**Hand-over after visit: chemical circulation pump for wet benches**

The customer builds wet benches that clean wafers in hot acids, peroxide mixtures and ultrapure water. They need an air-driven double-bellows pump to circulate the bath round the clock. They expect to take 800 a year.

**Duty.** 25 L/min. Site air is 0.5 MPa. Up to 50 °C the pump must deliver against 0.4 MPa; the hot loop reaches 160 °C but needs only 0.1 MPa. The coldest liquid is 10 °C.

**Cleanliness.** No metal, rubber or filled plastic may touch the liquid inside the pump. The outside stands in acid fumes.

**Space.** 440 mm long, 300 mm high with the outlet fitting on, and a body no wider than 180 mm, not counting pipe connections and leads. The inlet comes in from one side and the outlet leaves upwards. The air connections must be on the inlet side. One person has to lift it, so 12 kg at most, full.

**Connections**
- Liquid: 3/4 inch PFA tube, 19 x 16 mm. Acceptance runs are on water, with steel compression fittings (1-20 UNEF), straight at the inlet and an elbow at the outlet. The customer fits their own PFA ones for acid.
- Air: R1/4 male threads to ISO 7-1, one leading to a 7/16-20 flare and one to 8 mm tube.
- Floor: four M8 studs, 115 mm apart across and 255 mm lengthways.
- Control: their 24 V controller switches the air from end to end. It wants a signal at each end of the stroke. It also has two-wire inputs that trip when a circuit closes, and must be told if liquid breaks through to the air side.

A missed signal must not damage the pump.

**Our side.** We are a fluoropolymer turning shop. Our grooving blades cut no deeper than 12 times their width, and metal plate comes off the rack at 3.42, 6.35 or 9.53 mm.

The designer's answer:

**What the flow and pressure ask of the bellows**

Two bellows take turns, so every stroke delivers. I start with a mean diameter of 91 mm, which gives 6,504 mm² of working area. A 21 mm working stroke then moves 137 mL, and 25 L/min needs 183 strokes a minute. At 0.5 MPa the thrust is 0.5 x (6,504 - 113 for the shaft) = 3.2 kN. Liquid at 0.4 MPa takes 2.6 kN, which leaves about 0.6 kN to flex the bellows and draw liquid in.

A 70 mm mean diameter would make a slimmer pump, but it needs over 300 strokes a minute. With folds of the same depth its bore would be 57 mm, and two 30 mm valves don't fit side by side in that. So the bellows are 104 mm outside and 78 mm inside.

Each bellows is turned from PTFE with ten folds: 1 mm webs and 1.6 mm gaps. The grooves are 11.1 mm deep. A 1.1 mm blade reaches that at ten times its width, and the other 0.5 mm of the gap leaves room to form the 0.3 mm root radii.

**Linking the two ends without touching the liquid**

The bellows under air must stretch the other one. A rod straight through the head would be shortest, but it would slide in the liquid, need a seal there and take the space between the valves. I take the linkage outside instead. Each bellows carries a 304 drive plate and a 12 mm shaft, which leaves through the cylinder's end wall to a yoke. Two 8 mm rods join the yokes above and below the barrels. The price is two shaft seals, but they see only air.

The linkage's worst case is full air in both chambers with the liquid side open. Both shafts then pull inward and the rods are squeezed with 1.6 kN each. At the yoke's centre that is 1,600 N x 71.5 mm, or 210 MPa through the countersunk hole in 9.53 mm plate. S355 carries it at rest, with a yield of 355 MPa, and plain steel is also the best target for an inductive sensor. Nickel plating protects it. Fatigue isn't shown: about 105 MPa returns at every change-over, to be worked out with the hole's notch.

**Head and valves**

The PTFE head is a 109 mm disc, 30 mm thick, with a spigot each side for the bellows. Each side has a suction valve low down and a discharge valve higher up, which helps gas to leave with the liquid. One case and one poppet serve all four places: suction poppets close on the head, and discharge poppets are turned round to close on the case's tip. The tightest passage is 14 mm across, 154 mm². The PFA springs are moulded, since a metal spring is ruled out.

The outlet tube stands 22 mm to one side, because a connecting rod in its guard runs above the centre. The gap between hot tube and guard is only 0.7 mm, so the guard is PTFE.

**Keeping PTFE tight from 10 to 160 °C**

Between the steel retaining rings lie 48.2 mm of PTFE. At about 1.3e-4 per kelvin it grows 0.9 mm by 160 °C. Plain nuts would crush it hot and leave it loose when cold. Each of the four tie rods therefore has six disc springs at each end, fitted at 1,950 N, with 2.3 mm of travel left in the twelve. The nuts seat on shoulders, so their torque doesn't set the load.

The springs total 7.8 kN. Air tries to part the cylinders with 0.5 MPa on a 111 mm bore, 4.8 kN. Creep may close the 1.2 mm gap between the cylinder mouths, and the springs then hold an estimated 5.4 kN. That is too little surplus for a clamped liquid joint, so the bellows are welded to the head with PFA rod. The clamp holds the cylinders together and, until the mouths meet, keeps the welds in compression.

Sideways, the head has 2 mm of room in the 111 mm register and grows 1.6 mm more than the aluminium. The flange O-ring must follow this. Its 5.33 mm cord is squeezed 14% at room temperature and about 28% at 160 °C; a 3.53 mm cord with the same starting squeeze would pass 30%.

**Cylinders and the outside**

Each A356 cylinder combines air chamber, feet, flange and yoke housing. Both air ports must face the inlet side, so the two are handed. At 800 of each a year I choose sand casting, which needs patterns and not two metal dies. It asks for 1 degree of draft, blends of 2 to 3 mm, and machining stock, 2.5 mm at the mouth, the rim and the feet. Baked PTFE keeps the fumes off. PFA sleeves cover the tie rods, and moulded PP caps and covers close the ends.

Rings, plates, retainers and yokes are laser-cut from the rack thicknesses, then drilled or milled where they need it. The head, valve cases, poppets, port tubes, shaft bushes, shafts and rods are turned, and the sliding steel is ground. Guards and sleeves are sawn from tube. Handles are bent from 8 mm rod.

I buy the M12 sensors, rod bushes, shaft seal rings, O-rings, disc springs, screws and all fittings, and the regulator and relief valve for the hot loop's air.

**End of stroke and leaks**

A sensor in each cover sees its yoke 3 mm before the stop, about 47 ms at 25 L/min. If the signal is missed, the other yoke lands on its steel retainer while the first is still 3 mm short of its sensor, or 1.8 mm once the body has settled. Two insulated electrodes sit low in each air chamber; acid from a split bellows bridges them, which should close the controller's circuit.

**Assembly**

1. Weld the tubes to the head; fit poppets, springs and cases.
2. Push on and weld the bellows, then leak-test.
3. Add the flange O-rings, retaining rings and drive plates with their shafts.
4. Slide on the cylinders, with their rod bushes and electrodes already in, trapping the guards. Line them up with the connecting rods, then tighten the tie rods crosswise.
5. Fit the shaft seals, bushes, retainers and yokes, then the covers, sensors, caps, handles and fittings.
6. Test on water, flush and dry.

**Check against the brief**

- 25 L/min: displacement met at 183 strokes a minute, or 194 once the body has settled; speed on real pipework and bellows life round the clock to be tested.
- 0.4 MPa up to 50 °C: met on thrust. Of the 0.6 kN left over, flexing the bellows takes an estimated 0.2 kN at the ends of the stroke. The rest has to cover friction, suction and flow losses; to be tested.
- 160 °C at 0.1 MPa: air must be held to 0.2 MPa there. Full site air could burst hot parts and spray acid, so each pump for the hot loop must ship with a regulator locked at 0.17 MPa and a relief valve to follow it in the feed. By 0.2 MPa this valve must pass all that the regulator lets through when stuck wide open, and at 0.17 MPa stay shut; both have still to be chosen. The manual must forbid hot running without the two. At 0.17 MPa the air still gives 1.1 kN against 0.65 kN of liquid. Hot creep, and the temperature of the PP covers and caps and of the sensors, are to be tested.
- 10 °C liquid: O-ring squeeze stays above 10% by estimate; to be tested.
- Nothing but virgin PTFE and PFA touches the liquid inside: met. The steel fittings are for the water runs only.
- Fumes: every outside metal part is coated, plated, stainless or covered; to be tested.
- Size: met, 398 of 440 mm over the sensors, 160 of 180 mm across the air port bosses, 262 of 300 mm to the top of the elbow.
- Mass: about 9 kg full by estimate, against 12 kg; to be weighed.
- Studs: met. The slots are 10 mm wide, 115 mm apart and open outward from 250 mm centres.
- Directions: met, with the inlet and both air ports on one side and the outlet upwards.
- Tube, air and fitting threads: met. The air ports are tapped parallel, and the R1/4 male threads are sealed with tape.
- Stroke signals: met. A 6 mm sensor is sure of 0.81 x 6 = 4.9 mm, and the yoke can come to 3 mm.
- Leak signal: not shown until the customer says at what resistance the inputs trip, though the acids and peroxide mixtures conduct. Ultrapure water hardly does: at 18 MΩ·cm megohms remain between the electrodes, 24 V drives microamps, and the input won't trip. Missed there; each chamber also needs a float switch, to be tested in the pulsing air and with the customer's controller, and a low pocket to hold it.
- Missed signal: missed in one case. With the outlet open and 0.5 MPa of air, the whole pressure stands across the folds. The webs yield until they back one another. Nor are the stops shown to hold: the 3.2 kN and the blow of landing have to be worked out for yoke bolt and retainer. The pump must not be parked or timed onto its stops at full air; vent it when it stands. Each chamber needs a valve, tripped by its yoke just before the stop, that cuts the feed and vents the air; its room and speed have to be worked out.

The surplus clamp load after settling, about 0.6 kN, has to be worked out before release with the springs' tolerance and hot relaxation; if it doesn't last, they must be stronger.

The model below has neither the trip valves nor the float switches yet, nor the hot loop's regulator and relief valve. The trip valves hold up every release, the float switches ultrapure water, and the other two hot running.

design.py (build123d, millimetres) builds the pieces and their assembly, and ends with product, the parts list, where each made piece names the folder of its shop programs. Its other words: bodies: what moves as one, the first standing still; joins: how the copies of a body hold; joints: a tree, each at 0 in the pose drawn; holds_by: the pair that keeps a setting, or hand, or load; stops: copies that meet at the end of a range; springs: their two ends; order: each copy with the way it comes from, and how far; show: about six seconds of the product at work; yearly: how many are made in a year; spec: the ratings, loads, sizes and flows of such a product; harnesses: wires and cables with their ends, holds and runs, cut to length. Part 1 of 2:

FILE: design.py
from math import cos, radians, sin, tan

from build123d import *


# Each half has z outward from the pump's middle and y up; sizes named _AT lie along that z.
AXIS_H = 88
STROKE = 27  # between the stops, which only a missed signal reaches
WORKING_STROKE = 21  # between the sensors' switching points: 137 mL on the bellows' mean diameter of 91
CLAMP_T, RETAINING_T, PLATE_T, YOKE_T = 3.42, 6.35, 6.35, 9.53  # stock plate
CLEAR = {3: 3.4, 4: 4.5, 5: 5.5, 6: 6.6}  # ISO 273 holes
SINK, SUNK = {4: 9.4, 6: 13.88}, 0.22  # countersinks for ISO 10642 heads, which lie just under the face
LOCK_T = {3: 0.45, 5: 0.6}  # ribbed conical lock washers, pressed flat
RUN, F7 = 0.05, 0.02  # clearances off the shaft: a slip fit, and ISO 286 f7 in bushes and seals
PUSH = 0.04  # welded spigots are pushed in so much oversize, to leave no crevice
TIGHT = 0.2  # male PTFE threads are cut so much oversize on their flanks, to lock and seal

# Cylinder casting
DRAFT, STOCK, BLEND = 1, 2.5, 3
SLOPE = tan(radians(DRAFT))
MOUTH_AT, MOUTH_CHAMFER = 0.6, 0.75  # the mouths meet, metal on metal, once the PTFE has settled by 1.2
COLLAR_AT, FLANGE_AT, PARTING_AT, RIM_AT = 94, 103, 116, 137
BARREL_D, COLLAR_D, EDGE_R = 117.5, 122, 2
CHAMBER_D, CHAMBER_AT, BORED_D, BORED_AT, REGISTER_D = 106.5, 111.5, 107.5, 99, 111
ENTRY_D, ENTRY_AT, REGISTER_AT = 112.6, 15.3, 17.3  # the O-ring passes the notches untouched
FLANGE_W, FLANGE_H, FLANGE_R = 151, 120, 14
HOUSING_W, HOUSING_H, HOUSING_R = 62.5, 168, 11
WELL_W, WELL_H, WELL_R = 52, 159, 6
WINDOW = [(13.5, 62.5), (24.5, 62.5), (24.5, 77.5), (19.5, 77.5), (18.5, 72), (13.5, 70.5)]
FOOT_PITCH, FOOT_W, FOOT_T, FOOT_AT = 115, 34, 9, 136
SLOT_W, SLOT_AT, RIB_T, RIB_H = 10, 125, 5, 18  # slots for M8 bolts
NOTCH_D = 35  # clears the 3 mm weld fillet round each port tube
AIR_X, AIR_Y, AIR_BOSS_D = 80, -8, 22
AIR_D, AIR_PITCH, AIR_CORE, AIR_TAP = 13.16, 1.337, 11.5, 12  # ISO 7-1 Rc1/4, sealed with tape; its taper is drawn and tapped parallel
AIR_POCKET_X, AIR_POCKET_D, AIR_DRILL = 41, 14, 41
BOSS_W, BOSS_D, BOSS_AT = 44, 48, 123.2
STOP_AT = BOSS_AT + PLATE_T

# Port tubes: 3/4 inch PFA, 19 x 16
TUBE_D, TUBE_BORE, ROOT_D, ROOT_L, TAPER_L = 19, 16, 23, 38, 30
INLET_Y, INLET_FROM, INLET_L = -13, 36, 140
OUTLET_X, OUTLET_FROM, OUTLET_L = 22, 30, 119

# Head and check valves
HEAD_D = REGISTER_D - 2  # at 180 C, head and bellows flanges have grown to fill the register
HEAD_AT, SPIGOT_AT, WELD_VEE = 15, 28, 1.5
SUCTION, DISCHARGE = (-INLET_Y, INLET_Y), (INLET_Y, -INLET_Y)
INLET_DRILL, OUTLET_DRILL = 72, 50
SEAT_AT, SEAT_D, SEAT_CHAMFER, LIFT = 12, 15, 0.5, 5
CASE_THREAD, CASE_PITCH, CASE_TAP = 30, 1.5, 13
CASE_D, CASE_BORE, CASE_NOSE, CASE_TIP, CASE_AF, CASE_FLAT = 28, 24, 5, 8, 24, 5  # a hexagon for a socket; its flats end 3 short of the bore
POPPET_D, POPPET_L, NOSE_D, NECK_D, NECK_L = CASE_BORE - 0.3, 34, 12, 18, 13.5
WAY_D, WAY_FROM, CROSS_D, CROSS_Z = 14, 4.5, 7.5, 9
CUP_D, CUP_FROM = 20.7, 15.5
SPRING_D, SPRING_BORE, SPRING_T, HALF_TURNS, PRELOAD = 20.2, WAY_D, 1.6, 5, 1.9  # about 0.3 N shut; 1.1 N and 2.5 MPa open
NOSE_IN = (SEAT_D - NOSE_D) / 2 + SEAT_CHAMFER
CASE_ROOM = POPPET_L - NOSE_IN + LIFT
CASE_L = CASE_ROOM + CASE_TIP
POCKET_DEPTH = SPIGOT_AT - SEAT_AT
SPRING_L = POPPET_L - CUP_FROM + LIFT
SPRING_FREE = SPRING_L + PRELOAD

# Bellows, from the face of its flange
BELLOWS_D, BELLOWS_BORE = 104, 78
FOLDS, WEB, GAP, CREST, ROOT_R = 10, 1, 1.6, 1.9, 0.3  # at the stop, where the whole air pressure can stand across them, the folds are nearly shut and back one another
BELLOWS_NECK = BELLOWS_BORE + 2 * CREST
LIP_T, LIP_NECK, END_NECK = 9.1, 7.3, 4.6  # an end fold swings 0.7 toward its ring at most, and has 0.95 or more
LIP_RING_BORE, LIP_CORD, LIP_SEAL_D, LIP_SEAL_W = 100.97, 5.33, 101.85, 7.1  # AS568-345: its cord follows the PTFE from 5 to 180 C
END_D, END_T, NIP = 100, 3, 0.08  # the end rim is clamped down by NIP, to the length of the spacers
FOLD_PITCH = 2 * (WEB + GAP)
FOLDS_FROM = LIP_T + LIP_NECK
FOLDS_TO = FOLDS_FROM + FOLDS * FOLD_PITCH - GAP
BELLOWS_DEPTH, BELLOWS_L = FOLDS_TO, FOLDS_TO + END_NECK + END_T
SHOULDER_AT = HEAD_AT + LIP_T + RETAINING_T
RING_BORE, RING_SPLIT, RETAINING_D = 84, 0.3, REGISTER_D - 0.4

# Drive plate, shaft and linkage
PLATE_D, PLATE_AT = 99, HEAD_AT + BELLOWS_L
PLATE_SEAL_D, PLATE_CORD, GLAND_DEPTH, GLAND_W = 79, 3, 2.4, 4  # the O-ring bears on the bellows' solid end, next to the clamp ring
CLAMP_PCD, CLAMP_SCREWS, CLAMP_SINK, CLAMP_SINK_D = 91, 6, 3.5, 6
SPACER_D, SPACER_HOLE = 4.5, 5.5  # the screws clamp steel to steel, for PTFE creeps
SHAFT_D, SHAFT_AT, SHAFT_TAP, SHAFT_DRILL = 12, PLATE_AT + PLATE_T, 18, 21
SHAFT_HEAD_D, SHAFT_HEAD_T, HEAD_ROOM_D = 19, 2.5, 24  # the head takes the thrust behind the plate; it lies with its weld in the bellows' end
SHAFT_NECK_D, SHAFT_AF, SHAFT_FLAT, LEAD_IN = 11.2, 10, 5, 1.3  # the flats lie under the sealing diameter, and stop short of the bush
YOKE_AT, YOKE_W, YOKE_END_R = STOP_AT + STROKE / 2, 46, 5.5  # 16 MPa at work, 105 as the air changes over, 210 with full air on both sides
SHAFT_L = YOKE_AT - SHAFT_AT
SEAL_AT, SEAL_BORE, SEAL_W, SEAL_D, SEAL_CORD = 113.5, 19.5, 3.2, 15, 2.65  # ISO 7425-2 housing for a 12 mm rod
SEAL_MOUTH_D = SEAL_BORE + 2 * LEAD_IN * tan(radians(30))
BUSH_D, BUSH_NOSE, BUSH_BORE = 26, 3, SHAFT_D + 0.2  # PTFE closes in when hot
BUSH_AT = SEAL_AT + SEAL_W
BUSH_L = BOSS_AT - BUSH_AT
RETAINER_D, RETAINER_PCD, RETAINER_SCREWS = 47, 35, 3
RETAINER_BORE, RETAINER_TAP, RETAINER_DRILL = 14, 7, 8.5
ROD_D, ROD_Y, ROD_TAP, ROD_DRILL, ROD_AF, ROD_FLAT = 8, 71.5, 13, 16, 7, 6
ROD_BUSH_D, ROD_BUSH_L, ROD_BUSH_AT, ROD_HOLE, ROD_MOUTH_D = 10, 8, 107.5, 8.5, 10.6
SOCKET_AT = ROD_BUSH_AT - 1

# Guards, tie rods and caps
END_PLAY = 2 * MOUTH_AT + 0.3  # the mouths meet before guards or sleeves do
GUARD_D, GUARD_WALL, GUARD_L, SOCKET_D = 20, 1.5, 2 * SOCKET_AT - END_PLAY, 20.5
TIE_D, TIE_X, TIE_Y, TIE_L, TIE_HOLE = 10, 60, 46, 269, 13.5
TIE_THREAD, TIE_PITCH, TIE_RELIEF_D, TIE_RELIEF_W = 8, 1.25, 6.4, 2
SPOT_D, SPOT_AT = 27, PARTING_AT - 1.5
WASHER_SEAT_D, WASHER_AT, WASHER_T, STOP_WASHER_T = 20.5, 109.5, 2, 1.6
SLEEVE_D, SLEEVE_WALL, SLEEVE_L = 11.2, 0.5, 2 * WASHER_AT - END_PLAY
DISCS, DISC_T, DISC_CONE = 6, 1.25, 0.19  # in series, pressed down from a cone of 0.5: 7.8 kN in all against the air's 4.8, with 2.3 left for hot PTFE
DISC_H = DISC_T + DISC_CONE
TIE_SHOULDER_AT = WASHER_AT + WASHER_T + DISCS * DISC_H  # the nuts seat here, so that their torque doesn't set the load
CAP_D, CAP_L, CAP_R, CAP_WALL, CAP_BOSS_FROM = 26, 23, 5, 2.2, 14.5

# Covers, sensors and handles
COVER_L, COVER_WALL, COVER_R, COVER_DRAFT = 42, 2.5, 9, 1.5
COVER_W, COVER_H = (size - 2 * (RIM_AT - PARTING_AT) * SLOPE for size in (HOUSING_W, HOUSING_H))
TAB_Y, TAB_T, TAB_W, TAB_L, TAB_ROOT, TAB_SCREW_AT, TAB_TAP = 28, 3.5, 11, 15, 3, 129, 8
PAD_X, PAD_W, PAD_STOCK, PAD_AT = 32, 13, 1.5, RIM_AT - TAB_L - 1  # milled pads under the tabs
TAB_X = PAD_X + 0.1 + TAB_T
SENSOR_D, SENSOR_L, SENSOR_RANGE, SENSOR_NUT_T = 12, 30, 6, 4  # IEC 60947-5-2, M12 x 1
SENSOR_AT = YOKE_AT + YOKE_T + WORKING_STROKE / 2 + SENSOR_RANGE  # set by its nuts: it sees the yoke 3 before the stop, and stays 3 clear there, 1.8 once the mouths meet
HANDLE_D, HANDLE_X, HANDLE_TOP, HANDLE_ARM, HANDLE_R, HANDLE_THREAD = 8, 44.5, 200, 78, 10, 14
HANDLE_SUNK, HANDLE_SOCKET, HANDLE_SOCKET_D = 19, 7, HANDLE_D + 0.1  # the plain shank takes the bending; the hole ends 3.5 clear of the air chamber
HANDLE_TAP, HANDLE_DRILL = HANDLE_SUNK + 2, HANDLE_SUNK + 4.5
GUSSET_W, GUSSET_H, GUSSET_T = 16, 18, 3.5
HANDLE_AT = (FLANGE_AT + PARTING_AT) / 2
HANDLE_FROM = FLANGE_H / 2 - HANDLE_SUNK
HANDLE_RISE = HANDLE_TOP - HANDLE_D / 2 - AXIS_H - HANDLE_FROM

# Leak electrodes
PROBE_X, PROBE_Y, PROBE_AT, PROBE_BOSS_D, PROBE_SPOT_D, PROBE_TAP, PROBE_DRILL = 21, -66, 92, 19, 15, 14, 22
HOLDER_D, HOLDER_HEAD, HOLDER_AF, HOLDER_FLAT, HOLDER_L = 14, 5, 12, 3.5, 12
STUD_D, STUD_PITCH, RELIEF_W, RELIEF_D = 10, 1, 2, 8.5
HOLDER_CORD, HOLDER_GLAND_D, HOLDER_GLAND_W = 1.5, 10.9, 2.2  # an O-ring seals on the holder's neck
ELECTRODE_CORD, ELECTRODE_GLAND_D, ELECTRODE_GLAND_W = 1, 4.5, 1.5  # and another on the electrode's plain shank
ELECTRODE_SHANK, ELECTRODE_WASHER_T = 8, 0.5
TERMINAL_NUT_T, TERMINAL_T, TERMINAL_L = 2.4, 0.8, 11
WIRE_TIE_AT, WIRE_OFF = 72, 4.7  # a cable tie on each lower tie rod takes the pull off the electrode

# Compression fittings for 3/4 inch tube, 1-20 UNEF; nut and ferrule are drawn as one
FITTING_THREAD, FITTING_PITCH, FITTING_AF, UNION_AF = 25.4, 1.27, 28.6, 27
FITTING_NUT_L, FITTING_COLLAR, FITTING_GRIP, FITTING_SOCKET = 22, 5, 25, 14
FITTING_NUT_END, UNION_HEX, UNION_END = FITTING_NUT_L - FITTING_GRIP, 10, 22
ELBOW_RISE, ELBOW_REACH, ELBOW_TURN = 12, 30, 13
AIR_ELBOW_RISE, AIR_ELBOW_REACH, AIR_ELBOW_D = 24, 20, 17
AIR_TUBE_D, AIR_TUBE_WALL, AIR_TUBE_L, AIR_TUBE_IN = 8, 1, 26, 15

UP = (Align.CENTER, Align.CENTER, Align.MIN)
DOWN = (Align.CENTER, Align.CENTER, Align.MAX)
TIES = [(x, y) for y in (TIE_Y, -TIE_Y) for x in (-TIE_X, TIE_X)]
TABS = [(side, y) for side in (1, -1) for y in (TAB_Y, -TAB_Y)]
RODS = [(0, ROD_Y), (0, -ROD_Y)]
BORE_STEPS = [(ENTRY_D, MOUTH_AT), (ENTRY_D, ENTRY_AT), (REGISTER_D, REGISTER_AT), (REGISTER_D, SHOULDER_AT), (BORED_D, SHOULDER_AT),
              (BORED_D, BORED_AT - BLEND), (BORED_D - 2 * BLEND, BORED_AT)]
CLAMP_HOLES = [tuple(p.position)[:2] for p in PolarLocations(CLAMP_PCD / 2, CLAMP_SCREWS, 30)]
RETAINER_HOLES = [tuple(p.position)[:2] for p in PolarLocations(RETAINER_PCD / 2, RETAINER_SCREWS)]


def outward(z):
    return Plane.XY.offset(z)


def inward(z):
    return Plane((0, 0, z), x_dir=(-1, 0, 0), z_dir=(0, 0, -1))


def sideways(side, x, y, z):
    return Plane((side * x, y, z), x_dir=(0, 1, 0), z_dir=(side, 0, 0))


def bore(*steps):
    """Cuts (diameter, depth) steps down from the current locations."""
    for d, depth in steps:
        Cylinder(d / 2, depth, align=DOWN, mode=Mode.SUBTRACT)


def lead_in(d):
    """Cuts a 30 degree chamfer, d across at its mouth, down from the current locations."""
    Cone(d / 2 - 1, d / 2, 1 / tan(radians(30)), align=DOWN, mode=Mode.SUBTRACT)


def spanner_flats(across, top, length, count=2):
    with Locations((0, 0, top)), PolarLocations(across, count):
        Box(across, 2 * across, length, align=DOWN, mode=Mode.SUBTRACT)


def make_casting(side):
    """The cylinder as cast. side: the sign of x on which its ports lie."""
    mouth = MOUTH_AT - STOCK
    sole = -AXIS_H - STOCK
    leg_x = (FOOT_PITCH - FOOT_W) / 2
    with BuildPart() as casting:
        with BuildSketch(inward(PARTING_AT)) as flange:
            with Locations((0, FLANGE_H / 2)):
                Rectangle(FLANGE_W, FLANGE_H / 2 - sole, align=(Align.CENTER, Align.MAX))
            fillet(flange.vertices().group_by(Axis.Y)[-1], FLANGE_R)
            with Locations((0, -FLANGE_H)):
                RectangleRounded(2 * leg_x, FLANGE_H, BLEND, mode=Mode.SUBTRACT)
            RectangleRounded(HOUSING_W, HOUSING_H, HOUSING_R)
            fillet([v for v in flange.vertices() if abs(abs(v.X) - HOUSING_W / 2) + abs(abs(v.Y) - FLANGE_H / 2) < 0.1], BLEND)
        extrude(amount=PARTING_AT - FLANGE_AT, taper=DRAFT)
        fillet([e for e in casting.edges().group_by(Axis.Z)[0] if e.center().Y > -FLANGE_H / 4], EDGE_R)

        # yoke housing, with the shaft's boss
        with BuildSketch(outward(PARTING_AT)):
            RectangleRounded(HOUSING_W, HOUSING_H, HOUSING_R)
        extrude(amount=RIM_AT + STOCK - PARTING_AT, taper=DRAFT)
        with BuildSketch(Plane.XZ):
            with Locations((0, PARTING_AT)):
                Rectangle(HOUSING_W + 2 * BLEND - 1, BLEND, align=(Align.CENTER, Align.MIN))
            with Locations((0, PARTING_AT + BLEND)), GridLocations(HOUSING_W + 2 * BLEND - 1, 0, 2, 1):
                Circle(BLEND, mode=Mode.SUBTRACT)
        extrude(amount=FLANGE_H / 2, both=True)
        with BuildSketch(inward(RIM_AT + STOCK)):
            RectangleRounded(WELL_W, WELL_H, WELL_R)
        extrude(amount=RIM_AT + STOCK - PARTING_AT, taper=DRAFT, mode=Mode.SUBTRACT)
        with BuildSketch(outward(PARTING_AT)):
            Rectangle(WELL_W + 2, BOSS_W)
        extrude(amount=BOSS_AT + STOCK - PARTING_AT, taper=3 * DRAFT)
        fillet([e for e in casting.edges().filter_by(Axis.X) if abs(abs(e.center().Y) - BOSS_W / 2) < 0.01], BLEND)

        # gusset beside the handle, and pads for the cover's tabs
        with BuildSketch(Plane.XZ.offset(-FLANGE_H / 2)), Locations((HOUSING_W / 2 - 1, PARTING_AT)):
            Polygon((0, 0), (GUSSET_W, 0), (0, GUSSET_T), align=None)
        extrude(amount=GUSSET_H)
        with BuildSketch(outward(PARTING_AT)), GridLocations(HOUSING_W, 2 * TAB_Y, 2, 2):
            Rectangle(2 * (PAD_X + PAD_STOCK) - HOUSING_W, PAD_W)
        extrude(amount=RIM_AT + 1 - PARTING_AT, taper=DRAFT)

        # windows beside the guard tubes
        with BuildSketch(outward(FLANGE_AT)) as windows:
            Polygon(*WINDOW, align=None)
            fillet(windows.vertices(), EDGE_R)
            mirror(about=Plane.YZ)
            mirror(about=Plane.XZ)
        extrude(amount=PARTING_AT - FLANGE_AT, taper=2 * DRAFT, mode=Mode.SUBTRACT)

        # feet and their ribs
        with BuildSketch(outward(PARTING_AT)):
            with Locations((0, sole)), GridLocations(FOOT_PITCH, 0, 2, 1):
                Rectangle(FOOT_W, FOOT_T + STOCK, align=(Align.CENTER, Align.MIN))
        extrude(amount=FOOT_AT - PARTING_AT, taper=DRAFT)
        fillet(casting.edges().filter_by(Axis.Y).filter_by_position(Axis.Z, FOOT_AT - 0.1, FOOT_AT + 0.1), BLEND)
        rib_y = FOOT_T - AXIS_H - 1
        for x in (leg_x + RIB_T / 2 + 0.5, -leg_x - RIB_T / 2 - 0.5):
            for z, thick, high in ((PARTING_AT, RIB_T, RIB_H), (FOOT_AT - BLEND, RIB_T - 1, 0.5)):
                with BuildSketch(outward(z)), Locations((x, rib_y)):
                    Rectangle(thick, high, align=(Align.CENTER, Align.MIN))
            loft()

        # barrel and its bosses
        with BuildSketch(Plane.XZ) as barrel:
            root = COLLAR_D / 2 + (FLANGE_AT - COLLAR_AT) * SLOPE
            Polygon((0, mouth), (BARREL_D / 2, mouth), (BARREL_D / 2 + (COLLAR_AT - mouth) * SLOPE, COLLAR_AT - 1), (COLLAR_D / 2, COLLAR_AT),
                    (root, FLANGE_AT), (root + BLEND, FLANGE_AT), (0, PARTING_AT), align=None)
            fillet(barrel.vertices().sort_by_distance((root, FLANGE_AT))[0], BLEND - 0.5)
        revolve(axis=Axis.Z)
        with BuildSketch(inward(PARTING_AT)):
            with Locations((0, PROBE_Y - 2)), GridLocations(2 * PROBE_X, 0, 2, 1):
                RectangleRounded(PROBE_BOSS_D, PROBE_BOSS_D + 2, 1.5, align=(Align.CENTER, Align.MIN))
        extrude(amount=PARTING_AT - PROBE_AT + PROBE_BOSS_D / 2, taper=DRAFT)
        for s in (1, -1):
            with BuildSketch(sideways(s, AIR_X, AIR_Y, PARTING_AT)):
                Circle(AIR_BOSS_D / 2)
            extrude(amount=HOUSING_W / 2 - AIR_X - 1)

        # air chamber, the pocket that the port opens into, and notches for the tubes
        with BuildSketch(Plane.XZ) as chamber:
            floor_r = CHAMBER_D / 2 - (CHAMBER_AT - mouth) * SLOPE
            Polygon((0, mouth), (CHAMBER_D / 2, mouth), (floor_r, CHAMBER_AT), (0, CHAMBER_AT), align=None)
            fillet(chamber.vertices().sort_by_distance((floor_r, CHAMBER_AT))[0], EDGE_R)
        revolve(axis=Axis.Z, mode=Mode.SUBTRACT)
        with Locations((side * AIR_POCKET_X, AIR_Y, CHAMBER_AT)):
            Cone(AIR_POCKET_D / 2, AIR_POCKET_D / 2 - 1, PARTING_AT - CHAMBER_AT - 0.5, align=UP, mode=Mode.SUBTRACT)
        for plane in (Plane((0, INLET_Y, 0), (0, 0, 1), (side, 0, 0)), Plane((side * OUTLET_X, 0, 0), (0, 0, 1), (0, 1, 0))):
            with BuildSketch(plane), Locations((mouth - 0.5, 0)):
                Circle(NOTCH_D / 2)
            extrude(amount=BARREL_D, mode=Mode.SUBTRACT)
    return casting.part


def make_cylinder(side):
    with BuildPart() as cylinder:
        add(make_casting(side))
        split(bisect_by=outward(MOUTH_AT))
        split(bisect_by=inward(RIM_AT))
        split(bisect_by=Plane.ZX.offset(-AXIS_H))
        with BuildSketch(Plane.XZ):  # register with a lead-in for the O-ring, the bore round the folds, and the mouth's chamfer
            Polygon((0, MOUTH_AT), *[(d / 2, z) for d, z in BORE_STEPS], (0, BORED_AT), align=None)
            with Locations((BARREL_D / 2 - MOUTH_CHAMFER, MOUTH_AT)):
                Polygon((0, 0), (STOCK, 0), (STOCK, STOCK), align=None)
        revolve(axis=Axis.Z, mode=Mode.SUBTRACT)
        with Locations((0, 0, RIM_AT)):
            bore((BOSS_D, RIM_AT - BOSS_AT), (BUSH_D, RIM_AT - BUSH_AT - BUSH_NOSE), (SEAL_BORE, RIM_AT - SEAL_AT), (TIE_HOLE, RIM_AT))
            with GridLocations(2 * PAD_X + STOCK, 2 * TAB_Y, 2, 2):
                Box(STOCK, PAD_W, RIM_AT - PAD_AT, align=DOWN, mode=Mode.SUBTRACT)
        with Locations((0, 0, BUSH_AT + BUSH_NOSE)):
            lead_in(SEAL_MOUTH_D)
        with Locations((0, 0, BOSS_AT)), Locations(RETAINER_HOLES):
            bore((4, RETAINER_TAP), (3.3, RETAINER_DRILL))
        with Locations((0, 0, PARTING_AT)):
            with Locations(TIES):
                bore((SPOT_D, PARTING_AT - SPOT_AT), (WASHER_SEAT_D, PARTING_AT - WASHER_AT), (TIE_HOLE, PARTING_AT - FLANGE_AT))
            with Locations(RODS):
                bore((ROD_BUSH_D, PARTING_AT - ROD_BUSH_AT), (ROD_HOLE, PARTING_AT - FLANGE_AT))
                lead_in(ROD_MOUTH_D)
        with Locations((0, 0, SOCKET_AT)), Locations(RODS):
            bore((SOCKET_D, SOCKET_AT))
        with BuildSketch(Plane.XZ.offset(AXIS_H)):
            with Locations((0, FOOT_AT)), GridLocations(FOOT_PITCH, 0, 2, 1):
                SlotCenterToCenter(2 * (FOOT_AT - SLOT_AT), SLOT_W, rotation=90)
        extrude(amount=-FOOT_T, mode=Mode.SUBTRACT)
        with Locations(Plane.XZ.offset(-PROBE_Y)), Locations((PROBE_X, PROBE_AT), (-PROBE_X, PROBE_AT)):
            Cylinder(PROBE_SPOT_D / 2, STOCK, align=UP, mode=Mode.SUBTRACT)
            bore((HOLDER_GLAND_D, HOLDER_GLAND_W), (STUD_D, PROBE_TAP), (STUD_D - STUD_PITCH, PROBE_DRILL))
        with Locations(sideways(side, AIR_X, AIR_Y, PARTING_AT)):
            bore((AIR_D, AIR_TAP), (AIR_CORE, AIR_DRILL))
            with Locations((0, 0, -AIR_DRILL)):
                Cone(0, AIR_CORE / 2, 0.3 * AIR_CORE, align=DOWN, mode=Mode.SUBTRACT)
        with Locations(Plane((HANDLE_X, FLANGE_H / 2, HANDLE_AT), z_dir=(0, 1, 0))):
            bore((HANDLE_SOCKET_D, HANDLE_SOCKET), (HANDLE_D, HANDLE_TAP), (6.8, HANDLE_DRILL))
        with Locations([sideways(s, PAD_X, y, TAB_SCREW_AT) for s, y in TABS]):
            bore((3, TAB_TAP))
    return cylinder.part


def make_front_cylinder():
    return make_cylinder(-1)


def make_rear_cylinder():
    return make_cylinder(1)


def make_pump_head():
    with BuildPart() as head:
        Cylinder(HEAD_D / 2, 2 * HEAD_AT)
        chamfer(head.edges().filter_by(GeomType.CIRCLE), WELD_VEE)
        Cylinder((BELLOWS_BORE + PUSH) / 2, 2 * SPIGOT_AT)
        chamfer([e for e in head.edges() if abs(e.center().Z) > SPIGOT_AT - 1], 0.5)
        with Locations(SUCTION, DISCHARGE):
            Hole(SEAT_D / 2)
            with Locations(outward(SPIGOT_AT), inward(-SPIGOT_AT)):
                bore((CASE_THREAD, CASE_TAP), (CASE_THREAD - CASE_PITCH, POCKET_DEPTH))
            with Locations(outward(SEAT_AT), inward(-SEAT_AT)):
                Cone(SEAT_D / 2, SEAT_D / 2 + SEAT_CHAMFER, SEAT_CHAMFER, align=DOWN, mode=Mode.SUBTRACT)
        with Locations(sideways(-1, HEAD_D / 2, INLET_Y, 0)):
            bore((ROOT_D, HEAD_D / 2 - INLET_FROM), (TUBE_BORE, INLET_DRILL))
        with Locations(Plane((-OUTLET_X, HEAD_D / 2, 0), z_dir=(0, 1, 0))):
            bore((ROOT_D, HEAD_D / 2 - OUTLET_FROM), (TUBE_BORE, OUTLET_DRILL))
    return head.part


def make_port_tube(length):
    with BuildPart() as tube:
        with BuildSketch(Plane.XZ):
            root_r = (ROOT_D + PUSH) / 2
            Polygon((TUBE_BORE / 2, 0), (root_r, 0), (root_r, ROOT_L), (TUBE_D / 2, ROOT_L + TAPER_L), (TUBE_D / 2, length), (TUBE_BORE / 2, length), align=None)
        revolve(axis=Axis.Z)
    return tube.part


def make_inlet_tube():
    return make_port_tube(INLET_L)


def make_outlet_tube():
    return make_port_tube(OUTLET_L)


def make_valve_case():
    with BuildPart() as case:
        with BuildSketch(Plane.XZ):
            r, crest = CASE_D / 2, CASE_THREAD / 2
            Polygon((CASE_BORE / 2, 0), (r, 0), (r, CASE_NOSE), (crest, CASE_NOSE + 1), (crest, POCKET_DEPTH - 1), (r, POCKET_DEPTH), (r, CASE_L), (SEAT_D / 2, CASE_L),
                    (SEAT_D / 2, CASE_ROOM + SEAT_CHAMFER), (SEAT_D / 2 + SEAT_CHAMFER, CASE_ROOM), (CASE_BORE / 2, CASE_ROOM), align=None)
        revolve(axis=Axis.Z)
        spanner_flats(CASE_AF, CASE_L, CASE_FLAT, 6)
    return case.part


def make_poppet():
    with BuildPart() as poppet:
        with BuildSketch(Plane.XZ):
            Polygon((0, 0), (NOSE_D / 2, 0), (NECK_D / 2, (NECK_D - NOSE_D) / 2), (NECK_D / 2, NECK_L), (POPPET_D / 2, NECK_L), (POPPET_D / 2, POPPET_L), (0, POPPET_L), align=None)
        revolve(axis=Axis.Z)
        with Locations((0, 0, POPPET_L)):
            bore((CUP_D, POPPET_L - CUP_FROM), (WAY_D, POPPET_L - WAY_FROM))
        with Locations((0, 0, CROSS_Z)), Locations(Plane.YZ, Plane.XZ):
            Cylinder(CROSS_D / 2, POPPET_D, mode=Mode.SUBTRACT)
    return poppet.part


def make_tube(d, inside, length):
    with BuildPart() as tube:
        Cylinder(d / 2, length, align=UP)
        Hole(inside / 2)
    return tube.part


def make_valve_spring():
    """Two coils between closed end rings, at its free length. The coils run level where they cross the mould's parting."""
    r, rise = SPRING_BORE / 2, (SPRING_FREE - SPRING_T) / HALF_TURNS
    edge = [(-SPRING_D, 0), (-r, 0), (r, rise), (SPRING_D, rise)]
    with BuildSketch() as slots:
        with Locations([(0, SPRING_T + k * rise) for k in range(-1, HALF_TURNS)]):
            Polygon(*edge, *[(x, z + rise - SPRING_T) for x, z in reversed(edge)], align=None)
        with Locations((0, SPRING_FREE / 2)):
            Rectangle(SPRING_D + 2, SPRING_FREE - 2 * SPRING_T, mode=Mode.INTERSECT)
        fillet([v for v in slots.vertices() if abs(v.X) < r - 1], 0.5)
    with BuildPart() as spring:
        Cylinder(SPRING_D / 2, SPRING_FREE, align=UP)
        Cone(r, r + SPRING_FREE * SLOPE / 2, SPRING_FREE, align=UP, mode=Mode.SUBTRACT)
        for turn in (0, 180):
            with BuildSketch(Plane.XZ.rotated((0, 0, turn)).offset(SPRING_D / 2 + 0.1)):
                add(slots.sketch)
            extrude(amount=-SPRING_D / 2 - 0.1, taper=DRAFT / 2, mode=Mode.SUBTRACT)
    return spring.part


def make_bellows():
    r, crest, neck, lip = BELLOWS_BORE / 2, BELLOWS_D / 2, BELLOWS_NECK / 2, HEAD_D / 2
    rim, end, depth = BELLOWS_L - END_T - NIP / 2, BELLOWS_L + NIP / 2, crest - neck
    with BuildPart() as bellows:
        with BuildSketch(Plane.XZ) as section:
            Polygon((r, 0), (lip - WELD_VEE, 0), (lip, WELD_VEE), (lip, LIP_T - LIP_SEAL_W), (LIP_SEAL_D / 2, LIP_T - LIP_SEAL_W), (LIP_SEAL_D / 2, LIP_T),
                    (neck, LIP_T), (neck, FOLDS_FROM), (crest, FOLDS_FROM), (crest, FOLDS_TO), (neck, FOLDS_TO), (neck, rim), (END_D / 2, rim), (END_D / 2, end),
                    (0, end), (0, BELLOWS_DEPTH), (r, BELLOWS_DEPTH), align=None)
            fillet(section.vertices().filter_by_position(Axis.X, neck - 0.1, neck + 0.1), ROOT_R)
            inner = [(r, FOLDS_FROM + WEB + GAP / 2 + k * FOLD_PITCH) for k in range(FOLDS)]
            with Locations(inner + [(crest, z + FOLD_PITCH / 2) for _, z in inner[:-1]]):
                RectangleRounded(2 * depth, GAP, ROOT_R, mode=Mode.SUBTRACT)
        revolve(axis=Axis.Z)
        with Locations((0, 0, end)):
            bore((HEAD_ROOM_D, SHAFT_HEAD_T + 0.2))
            with Locations(CLAMP_HOLES):
                bore((SPACER_HOLE, END_T + NIP))
    return bellows.part


def make_half_ring(d, thickness):
    with BuildPart() as ring:
        add(make_tube(d, RING_BORE, thickness))
        split(bisect_by=Plane.ZX.offset(RING_SPLIT / 2))
    return ring.part


def make_retaining_half_ring():
    return make_half_ring(RETAINING_D, RETAINING_T)


def make_clamp_half_ring():
    with BuildPart() as ring:
        add(make_half_ring(PLATE_D, CLAMP_T))
        with Locations(CLAMP_HOLES[:CLAMP_SCREWS // 2]):
            Hole(3 / 2)
    return ring.part


def make_drive_plate():
    with BuildPart() as plate:
        add(make_tube(PLATE_D, SHAFT_D, PLATE_T))
        with BuildSketch():
            Circle((PLATE_SEAL_D + GLAND_W) / 2)
            Circle((PLATE_SEAL_D - GLAND_W) / 2, mode=Mode.SUBTRACT)
        extrude(amount=GLAND_DEPTH, mode=Mode.SUBTRACT)
        with Locations((0, 0, PLATE_T)), Locations(CLAMP_HOLES):
            CounterBoreHole(CLEAR[3] / 2, CLAMP_SINK_D / 2, CLAMP_SINK)
    return plate.part


def make_shaft():
    r, neck, head = (SHAFT_D - F7) / 2, SHAFT_NECK_D / 2, -PLATE_T - SHAFT_HEAD_T
    with BuildPart() as shaft:
        with BuildSketch(Plane.XZ):
            Polygon((0, head), (SHAFT_HEAD_D / 2, head), (SHAFT_HEAD_D / 2, -PLATE_T), (r, -PLATE_T), (r, SHAFT_L - SHAFT_FLAT - LEAD_IN),
                    (neck, SHAFT_L - SHAFT_FLAT), (neck, SHAFT_L), (0, SHAFT_L), align=None)
        revolve(axis=Axis.Z)
        with Locations((0, 0, SHAFT_L)):
            bore((6, SHAFT_TAP), (5, SHAFT_DRILL))
        spanner_flats(SHAFT_AF, SHAFT_L, SHAFT_FLAT)
    return shaft.part


def make_shaft_bush():
    """Its nose pushes the seal home and closes the gland."""
    with BuildPart() as bush:
        Cylinder((SEAL_BORE - RUN) / 2, BUSH_L, align=UP)
        with Locations((0, 0, BUSH_NOSE)):
            Cylinder((BUSH_D - RUN) / 2, BUSH_L - BUSH_NOSE, align=UP)
        Hole(BUSH_BORE / 2)
    return bush.part


def make_retainer():
    with BuildPart() as retainer:
        add(make_tube(RETAINER_D, RETAINER_BORE, PLATE_T))
        with Locations((0, 0, PLATE_T)), Locations(RETAINER_HOLES):
            CounterSinkHole(CLEAR[4] / 2, SINK[4] / 2, counter_sink_angle=90)
    return retainer.part


def make_yoke():
    with BuildPart() as yoke:
        with BuildSketch() as outline:
            tip = ROD_Y + YOKE_END_R
            Polygon((YOKE_W / 2, 0), (YOKE_END_R, tip), (-YOKE_END_R, tip), (-YOKE_W / 2, 0), (-YOKE_END_R, -tip), (YOKE_END_R, -tip))
            fillet(outline.vertices(), YOKE_END_R)
        extrude(amount=YOKE_T)
        with Locations((0, 0, YOKE_T)):
            CounterSinkHole(CLEAR[6] / 2, SINK[6] / 2, counter_sink_angle=90)
        with Locations(RODS):
            Hole(CLEAR[5] / 2)
    return yoke.part


def make_connecting_rod():
    with BuildPart() as rod:
        Cylinder((ROD_D - F7) / 2, 2 * YOKE_AT)
        chamfer(rod.edges().filter_by(GeomType.CIRCLE), 0.3)
        with Locations(outward(YOKE_AT), inward(-YOKE_AT)):
            bore((5, ROD_TAP), (4.2, ROD_DRILL))
        spanner_flats(ROD_AF, YOKE_AT, ROD_FLAT)
    return rod.part


def make_guard_tube():
    return make_tube(GUARD_D, GUARD_D - 2 * GUARD_WALL, GUARD_L)


def make_tie_rod():
    with BuildPart() as rod:
        with BuildSketch(Plane.XZ):
            r, relief, end = TIE_THREAD / 2, TIE_SHOULDER_AT + TIE_RELIEF_W, TIE_L / 2
            Polygon((0, 0), (TIE_D / 2, 0), (TIE_D / 2, TIE_SHOULDER_AT), (TIE_RELIEF_D / 2, TIE_SHOULDER_AT), (TIE_RELIEF_D / 2, relief), (r, relief),
                    (r, end - 0.8), (r - 0.8, end), (0, end), align=None)
            mirror(about=Plane.XZ)
        revolve(axis=Axis.Z)
    return rod.part


def make_rod_sleeve():
    return make_tube(SLEEVE_D, SLEEVE_D - 2 * SLEEVE_WALL, SLEEVE_L)


def make_nut_cap():
    with BuildPart() as cap:
        Cone(CAP_D / 2, CAP_D / 2 - CAP_L * SLOPE, CAP_L, align=UP)
        fillet(cap.edges().sort_by(Axis.Z)[-1], CAP_R)
        offset(amount=-CAP_WALL, openings=cap.faces().sort_by(Axis.Z)[0])
        with BuildSketch(inward(CAP_L - CAP_WALL)):  # threaded boss
            Circle(TIE_THREAD / 2 + CAP_WALL)
        extrude(amount=CAP_L - CAP_WALL - CAP_BOSS_FROM, taper=DRAFT)
        fillet(cap.edges(Select.LAST).filter_by(GeomType.CIRCLE).sort_by(Axis.Z)[-1], 0.3)
        with Locations((0, 0, CAP_L - CAP_WALL)):
            bore((TIE_THREAD, CAP_L))
    return cap.part


def make_cover_form(wall):
    with BuildPart() as form:
        Box(COVER_W - 2 * wall, COVER_H - 2 * wall, COVER_L - wall, align=UP)
        draft(form.faces().filter_by(Axis.Z, reverse=True), Plane.XY, COVER_DRAFT)
        fillet(form.edges().group_by(Axis.Z)[1], HOUSING_R - wall)
        fillet(form.edges().group_by(Axis.Z)[-1], COVER_R - wall)
    return form.part


def make_cover_moulding():
    with BuildPart() as cover:
        add(make_cover_form(0))
        add(make_cover_form(COVER_WALL), mode=Mode.SUBTRACT)
        with BuildSketch(), GridLocations(2 * TAB_X - TAB_T - COVER_WALL, 2 * TAB_Y, 2, 2):
            Rectangle(TAB_T + COVER_WALL, TAB_W)
        extrude(amount=TAB_ROOT, taper=DRAFT)
        with BuildSketch(inward(0)), GridLocations(2 * TAB_X - TAB_T, 2 * TAB_Y, 2, 2):
            Rectangle(TAB_T, TAB_W)
        extrude(amount=TAB_L, taper=DRAFT / 2)
        chamfer(cover.edges().group_by(Axis.Z)[0].filter_by(Axis.Y), 0.8)
        Hole(SENSOR_D / 2 + 0.25)
    return cover.part


def make_end_cover():
    with BuildPart() as cover:
        add(make_cover_moulding())
        with Locations([sideways(s, TAB_X, y, TAB_SCREW_AT - RIM_AT) for s, y in TABS]):
            bore((CLEAR[3], TAB_T))
    return cover.part


def make_handle():
    with BuildPart() as handle:
        with BuildLine(Plane.XZ):
            FilletPolyline((0, 0), (0, HANDLE_RISE), (-HANDLE_ARM, HANDLE_RISE), radius=HANDLE_R)
        with BuildSketch():
            Circle(HANDLE_D / 2)
        sweep()
        chamfer(handle.faces().filter_by(GeomType.PLANE).edges(), 0.5)
    return handle.part


def make_electrode_holder():
    with BuildPart() as holder:
        with BuildSketch(Plane.XZ):
            Polygon((0, -HOLDER_L), (STUD_D / 2 - 0.7, -HOLDER_L), (STUD_D / 2, 0.7 - HOLDER_L), (STUD_D / 2, -RELIEF_W), (RELIEF_D / 2, -RELIEF_W),
                    (RELIEF_D / 2, 0), (HOLDER_D / 2, 0), (HOLDER_D / 2, HOLDER_HEAD), (0, HOLDER_HEAD), align=None)
        revolve(axis=Axis.Z)
        Hole(3 / 2)
        with Locations(inward(-HOLDER_L)):
            bore((ELECTRODE_GLAND_D, ELECTRODE_GLAND_W), (CLEAR[3], ELECTRODE_SHANK))
        spanner_flats(HOLDER_AF, HOLDER_HEAD, HOLDER_FLAT)
    return holder.part


# Bought parts
def make_screw(d, length, head_d, head_h, key=None):
    """Socket cap screw, or pan head screw with a cross recess if it has no key."""
    with BuildPart() as screw:
        Cylinder(head_d / 2, head_h, align=UP)
        fillet(screw.edges().sort_by(Axis.Z)[-1], d / 10 if key else d / 2.5)
        Cylinder(d / 2, length, align=DOWN)
        with BuildSketch(outward(head_h)):
            if key:
                RegularPolygon(key / 2, 6, major_radius=False)
            else:
                Rectangle(d, d / 4)
                Rectangle(d / 4, d)
        extrude(amount=-head_h / 2, mode=Mode.SUBTRACT)
    return screw.part


def make_sunk_screw(d, length, key):
    head = SINK[d] / 2 - SUNK
    with BuildPart() as screw:
        Cone(d / 2, head, head - d / 2, align=DOWN)
        Cylinder(d / 2, length, align=DOWN)
        with BuildSketch():
            RegularPolygon(key / 2, 6, major_radius=False)
        extrude(amount=-0.45 * d, mode=Mode.SUBTRACT)
    return screw.part


def make_hexagon(across, height, hole=0):
    with BuildPart() as hexagon:
        Cylinder(across * 0.58, height, align=UP)
        chamfer(hexagon.edges().filter_by(GeomType.CIRCLE), across * 0.085)
        with BuildSketch():
            RegularPolygon(across / 2, 6, major_radius=False)
        extrude(amount=height, mode=Mode.INTERSECT)
        if hole:
            Hole(hole / 2)
    return hexagon.part


def make_disc_spring():
    with BuildPart() as disc:
        with BuildSketch(Plane.XZ):
            Polygon((10, 0), (10, DISC_T), (5.1, DISC_T + DISC_CONE), (5.1, DISC_CONE), align=None)
        revolve(axis=Axis.Z)
    return disc.part


def make_o_ring(inside, cord):
    with BuildPart() as ring:
        Torus((inside + cord) / 2, cord / 2)
    return ring.part


def make_seal_ring():
    """The O-ring behind it presses it onto the shaft."""
    with BuildPart() as ring:
        add(make_tube(SEAL_D, SHAFT_D, SEAL_W - 0.2))
        chamfer(ring.edges().filter_by(GeomType.CIRCLE), 0.3)
    return ring.part


def make_sensor():
    with BuildPart() as sensor:
        Cylinder(SENSOR_D / 2, SENSOR_L, align=UP)
        chamfer(sensor.edges().filter_by(GeomType.CIRCLE), 0.5)
    return sensor.part


def make_fitting_nut():
    """Nut with its ferrule. In all three fitting parts the tube ends at z = 0."""
    with BuildPart() as nut:
        with Locations((0, 0, -FITTING_GRIP)):
            Cylinder(FITTING_AF / 2 - 0.5, FITTING_COLLAR, align=UP)
        chamfer(nut.edges().sort_by(Axis.Z)[0], 1.5)
        with Locations((0, 0, FITTING_COLLAR - FITTING_GRIP)):
            add(make_hexagon(FITTING_AF, FITTING_NUT_L - FITTING_COLLAR))
        with Locations((0, 0, FITTING_NUT_END)):
            bore((FITTING_THREAD, FITTING_SOCKET + FITTING_NUT_END), (TUBE_D, FITTING_NUT_L))
    return nut.part


def make_union_body():
    with BuildPart() as union:
        with Locations((0, 0, -FITTING_SOCKET)):
            Cylinder(FITTING_THREAD / 2, FITTING_SOCKET + UNION_END, align=UP)
        chamfer(union.edges().sort_by(Axis.Z)[-1], 1)
        add(make_hexagon(UNION_AF, UNION_HEX))
        with Locations(inward(-FITTING_SOCKET), outward(UNION_END)):
            bore((TUBE_D + 0.1, FITTING_SOCKET), (TUBE_BORE, UNION_END))
    return union.part


def make_elbow_body():
    half, neck = FITTING_THREAD / 2 + 0.5, ELBOW_REACH - FITTING_SOCKET
    with BuildPart() as elbow:
        with BuildSketch(Plane.XZ) as forging:
            Polygon((-half, -1), (half, -1), (neck, ELBOW_RISE - half), (neck, ELBOW_RISE + half), (-half, ELBOW_RISE + half), align=None)
            fillet(forging.vertices().sort_by_distance((-half, ELBOW_RISE + half))[0], 10)
        extrude(amount=half, both=True)
        chamfer([e for e in elbow.edges().filter_by(Plane.XZ) if e.center().Z > 0 and e.center().X < half], 4)
        Cylinder(FITTING_THREAD / 2, FITTING_SOCKET, align=DOWN)
        with Locations(sideways(1, ELBOW_REACH, 0, ELBOW_RISE)):
            Cylinder(FITTING_THREAD / 2, FITTING_SOCKET, align=DOWN)
            bore((TUBE_D + 0.1, FITTING_SOCKET), (TUBE_BORE - 0.5, ELBOW_REACH + 4))
        with Locations(inward(-FITTING_SOCKET)):
            bore((TUBE_D + 0.1, FITTING_SOCKET), (TUBE_BORE, ELBOW_RISE + FITTING_SOCKET + 4))
    return elbow.part


def make_air_nipple():
    with BuildPart() as nipple:
        with BuildSketch(Plane.XZ):
            Polygon((0, -9), (AIR_D / 2, -9), (AIR_D / 2, 3), (5.55, 3), (5.55, 19), (3.5, 24), (0, 24), align=None)
        revolve(axis=Axis.Z)
        with Locations((0, 0, 2)):
            add(make_hexagon(16, 8))
        Hole(5.5 / 2)
    return nipple.part


def make_air_elbow_stud():
    with BuildPart() as stud:
        with Locations((0, 0, 2)):
            Cylinder(AIR_D / 2, 11, align=DOWN)
            add(make_hexagon(16, 6))
            Cylinder(9 / 2, 12, align=UP)
        Hole(6 / 2)
    return stud.part


def make_air_elbow_body():
    with BuildPart() as body:
        with Locations((0, 0, AIR_ELBOW_RISE)):
            Cylinder(AIR_ELBOW_D / 2 - 1, AIR_ELBOW_RISE - 8, align=DOWN)
        with Locations(sideways(1, AIR_ELBOW_REACH, 0, AIR_ELBOW_RISE)):
            Cylinder(AIR_ELBOW_D / 2, AIR_ELBOW_REACH + AIR_ELBOW_D / 2 + 2, align=DOWN)
            fillet(body.edges().sort_by(Axis.X)[0], 2.5)
            bore((10, 5), (AIR_TUBE_D, AIR_TUBE_IN), (6.5, AIR_ELBOW_REACH + 4))
        with Locations((0, 0, AIR_ELBOW_RISE)):
            bore((6, AIR_ELBOW_RISE))
        with Locations(inward(8)):
            bore((9, 6))
    return body.part


def make_air_elbow_collar():
    with BuildPart() as collar:
        Cylinder(14 / 2, 2, align=UP)
        Cylinder(10 / 2, 5, align=DOWN)
        Hole(AIR_TUBE_D / 2)
    return collar.part


def make_air_tube():
    return make_tube(AIR_TUBE_D, AIR_TUBE_D - 2 * AIR_TUBE_WALL, AIR_TUBE_L)


# Places
FRONT = Location(Plane((0, 0, AXIS_H), x_dir=(1, 0, 0), z_dir=(0, -1, 0)))
REAR = Rot(0, 0, 180) * FRONT
ENDS = (FRONT, REAR)
FLIP = Rot(180, 0, 0)
INLET = FRONT * Location(sideways(-1, INLET_FROM, INLET_Y, 0))
OUTLET = Pos(-OUTLET_X, 0, AXIS_H + OUTLET_FROM)
UNION = INLET * Pos(0, 0, INLET_L)
ELBOW = OUTLET * Pos(0, 0, OUTLET_L) * Rot(0, 0, 180 + ELBOW_TURN)
NIPPLE = FRONT * Location(sideways(-1, AIR_X, AIR_Y, PARTING_AT))
AIR_ELBOW = REAR * Location(sideways(1, AIR_X, AIR_Y, PARTING_AT)) * Rot(0, 0, -90)
AIR_COLLAR = AIR_ELBOW * Location(sideways(1, AIR_ELBOW_REACH, 0, AIR_ELBOW_RISE))
COIL, COIL_OVAL, COIL_DROOP = Pos(12, -15, AXIS_H + ROD_Y + GUARD_D / 2) * Rot(0, 0, -30), 18, 0.002
VALVES = ("front suction", "front discharge", "rear suction", "rear discharge")
CASES = [FRONT * Pos(*at) * turn * Pos(0, 0, SEAT_AT) for turn in (Rot(), FLIP) for at in (SUCTION, DISCHARGE)]
# Suction poppets seat on the head; discharge poppets are turned round and seat in the case.
POPPETS = [case * seat * Pos(0, 0, -NOSE_IN) for case, seat in zip(CASES, 2 * [Pos(), Pos(0, 0, CASE_ROOM) * FLIP])]
PROBES = [end * Pos(x, PROBE_Y, PROBE_AT) * Rot(90, 0, 0) for end in ENDS for x in (-PROBE_X, PROBE_X)]
TAB_SCREWS = [end * Location(sideways(s, TAB_X - 0.05, y, TAB_SCREW_AT)) for end in ENDS for s, y in TABS]


def both_ends(z, points=((0, 0),)):
    return [end * Pos(x, y, z) for end in ENDS for x, y in points]


def point(place, x=0, y=0, z=0):
    return [round(v, 3) for v in (place * Pos(x, y, z)).position]


def way(place, x=0, y=0, z=1):
    return [round(b - a, 3) for a, b in zip(point(place), point(place, x, y, z))]

if __name__ == "__main__":
    bellows, case, poppet, spring = make_bellows(), make_valve_case(), make_poppet(), make_valve_spring()
    retaining_ring, clamp_ring, plate, shaft = make_retaining_half_ring(), make_clamp_half_ring(), make_drive_plate(), make_shaft()
    seal, bush, retainer, yoke, rod = make_seal_ring(), make_shaft_bush(), make_retainer(), make_yoke(), make_connecting_rod()
    guard, tie_rod, sleeve, cap = make_guard_tube(), make_tie_rod(), make_rod_sleeve(), make_nut_cap()
    cover, handle, holder = make_end_cover(), make_handle(), make_electrode_holder()
    clamp_screw, rod_screw = make_screw(3, 10, 5.5, 3, key=2.5), make_screw(5, 20, 8.5, 5, key=4)
    cover_screw, electrode = make_screw(3, 10, 5.6, 2.4), make_screw(3, 25, 5.5, 3, key=2.5)
    tie_nut, sensor_nut, terminal_nut = make_hexagon(13, 6.8, TIE_THREAD), make_hexagon(17, SENSOR_NUT_T, SENSOR_D), make_hexagon(5.5, TERMINAL_NUT_T, 3)
    washer, stop_washer, electrode_washer = make_tube(20, 10.5, WASHER_T), make_tube(16, 8.4, STOP_WASHER_T), make_tube(7, 3.2, ELECTRODE_WASHER_T)
    disc, rod_bush, spacer = make_disc_spring(), make_tube(ROD_BUSH_D, ROD_D, ROD_BUSH_L), make_tube(SPACER_D, 3.2, END_T)
    retainer_screw, yoke_bolt, sensor, fitting_nut = make_sunk_screw(4, 12, 2.5), make_sunk_screw(6, 25, 4), make_sensor(), make_fitting_nut()
    clamp_washer, rod_washer = make_tube(5.5, 3.2, LOCK_T[3]), make_tube(9, 5.3, LOCK_T[5])
    flange_o_ring, plate_o_ring, shaft_o_ring = make_o_ring(LIP_RING_BORE, LIP_CORD), make_o_ring(PLATE_SEAL_D - PLATE_CORD, PLATE_CORD), make_o_ring(SEAL_D, SEAL_CORD)
    holder_o_ring, electrode_o_ring = make_o_ring(8, HOLDER_CORD), make_o_ring(3, ELECTRODE_CORD)
    assembly = Compound(children=[
        FRONT * make_front_cylinder(),  # Front cylinder-1
        REAR * make_rear_cylinder(),  # Rear cylinder-1
        FRONT * make_pump_head(),  # Pump head-1
        INLET * make_inlet_tube(),  # Inlet tube-1
        OUTLET * make_outlet_tube(),  # Outlet tube-1
        *[place * case for place in CASES],  # Valve case
        *[place * poppet for place in POPPETS],  # Poppet
        *[place * Pos(0, 0, CUP_FROM - PRELOAD / 2) * spring for place in POPPETS],  # Valve spring
        *[place * bellows for place in both_ends(HEAD_AT)],  # Bellows
        *[place * flange_o_ring for place in both_ends(HEAD_AT + LIP_T - LIP_SEAL_W / 2)],  # Flange O-ring
        *[place * Rot(0, 0, a) * retaining_ring for place in both_ends(HEAD_AT + LIP_T) for a in (0, 180)],  # Retaining half ring
        *[place * Rot(0, 0, a) * clamp_ring for place in both_ends(PLATE_AT - END_T - CLAMP_T) for a in (0, 180)],  # Clamp half ring
        *[place * spacer for place in both_ends(PLATE_AT - END_T, CLAMP_HOLES)],  # Spacer
        *[place * plate for place in both_ends(PLATE_AT)],  # Drive plate
        *[place * plate_o_ring for place in both_ends(PLATE_AT + GLAND_DEPTH / 2)],  # Plate O-ring
        *[place * clamp_washer for place in both_ends(SHAFT_AT - CLAMP_SINK, CLAMP_HOLES)],  # Clamp lock washer
        *[place * clamp_screw for place in both_ends(SHAFT_AT - CLAMP_SINK + LOCK_T[3], CLAMP_HOLES)],  # Clamp screw
        *[place * shaft for place in both_ends(SHAFT_AT)],  # Shaft
        *[place * seal for place in both_ends(SEAL_AT + 0.1)],  # Seal ring
        *[place * shaft_o_ring for place in both_ends(SEAL_AT + SEAL_W / 2)],  # Shaft O-ring
        *[place * bush for place in both_ends(BUSH_AT)],  # Shaft bush
        *[place * retainer for place in both_ends(BOSS_AT)],  # Retainer
        *[place * retainer_screw for place in both_ends(STOP_AT - SUNK, RETAINER_HOLES)],  # Retainer screw
        *[place * yoke for place in both_ends(YOKE_AT)],  # Yoke
        *[place * yoke_bolt for place in both_ends(YOKE_AT + YOKE_T - SUNK)],  # Yoke bolt
        *[FRONT * Pos(*at) * rod for at in RODS],  # Connecting rod
        *[place * rod_washer for place in both_ends(YOKE_AT + YOKE_T, RODS)],  # Rod lock washer
        *[place * rod_screw for place in both_ends(YOKE_AT + YOKE_T + LOCK_T[5], RODS)],  # Rod screw
        *[place * rod_bush for place in both_ends(ROD_BUSH_AT, RODS)],  # Rod bush
        *[FRONT * Pos(*at, -GUARD_L / 2) * guard for at in RODS],  # Guard tube
        *[FRONT * Pos(*at) * tie_rod for at in TIES],  # Tie rod
        *[FRONT * Pos(*at, -SLEEVE_L / 2) * sleeve for at in TIES],  # Rod sleeve
        *[place * washer for place in both_ends(WASHER_AT, TIES)],  # Washer
        *[place * turn * disc for k in range(1, DISCS, 2) for turn in (FLIP, Rot()) for place in both_ends(WASHER_AT + WASHER_T + k * DISC_H, TIES)],  # Disc spring
        *[place * stop_washer for place in both_ends(TIE_SHOULDER_AT, TIES)],  # Stop washer
        *[place * tie_nut for place in both_ends(TIE_SHOULDER_AT + STOP_WASHER_T, TIES)],  # Tie nut
        *[place * cap for place in both_ends(SPOT_AT, TIES)],  # Nut cap
        *[place * cover for place in both_ends(RIM_AT)],  # End cover
        *[place * cover_screw for place in TAB_SCREWS],  # Cover screw
        *[place * sensor for place in both_ends(SENSOR_AT)],  # Proximity sensor
        *[end * Pos(0, 0, RIM_AT + COVER_L - z) * sensor_nut for end in ENDS for z in (0, COVER_WALL + SENSOR_NUT_T)],  # Sensor nut
        *[end * Pos(HANDLE_X, HANDLE_FROM, HANDLE_AT) * Rot(-90, 0, 0) * handle for end in ENDS],  # Handle
        *[place * holder for place in PROBES],  # Electrode holder
        *[place * Pos(0, 0, -RELIEF_W / 2) * holder_o_ring for place in PROBES],  # Holder O-ring
        *[place * Pos(0, 0, ELECTRODE_GLAND_W / 2 - HOLDER_L) * electrode_o_ring for place in PROBES],  # Electrode O-ring
        *[place * Pos(0, 0, -HOLDER_L) * FLIP * electrode_washer for place in PROBES],  # Electrode washer
        *[place * Pos(0, 0, -HOLDER_L - ELECTRODE_WASHER_T) * FLIP * electrode for place in PROBES],  # Electrode
        *[place * Pos(0, 0, HOLDER_HEAD + z) * terminal_nut for z in (0, TERMINAL_NUT_T + TERMINAL_T) for place in PROBES],  # Terminal nut
        UNION * make_union_body(),  # Union body-1
        UNION * fitting_nut,  # Union nut-1
        ELBOW * make_elbow_body(),  # Elbow body-1
        ELBOW * Rot(0, 0, 30) * fitting_nut,  # Elbow nut-1
        NIPPLE * make_air_nipple(),  # Air nipple-1
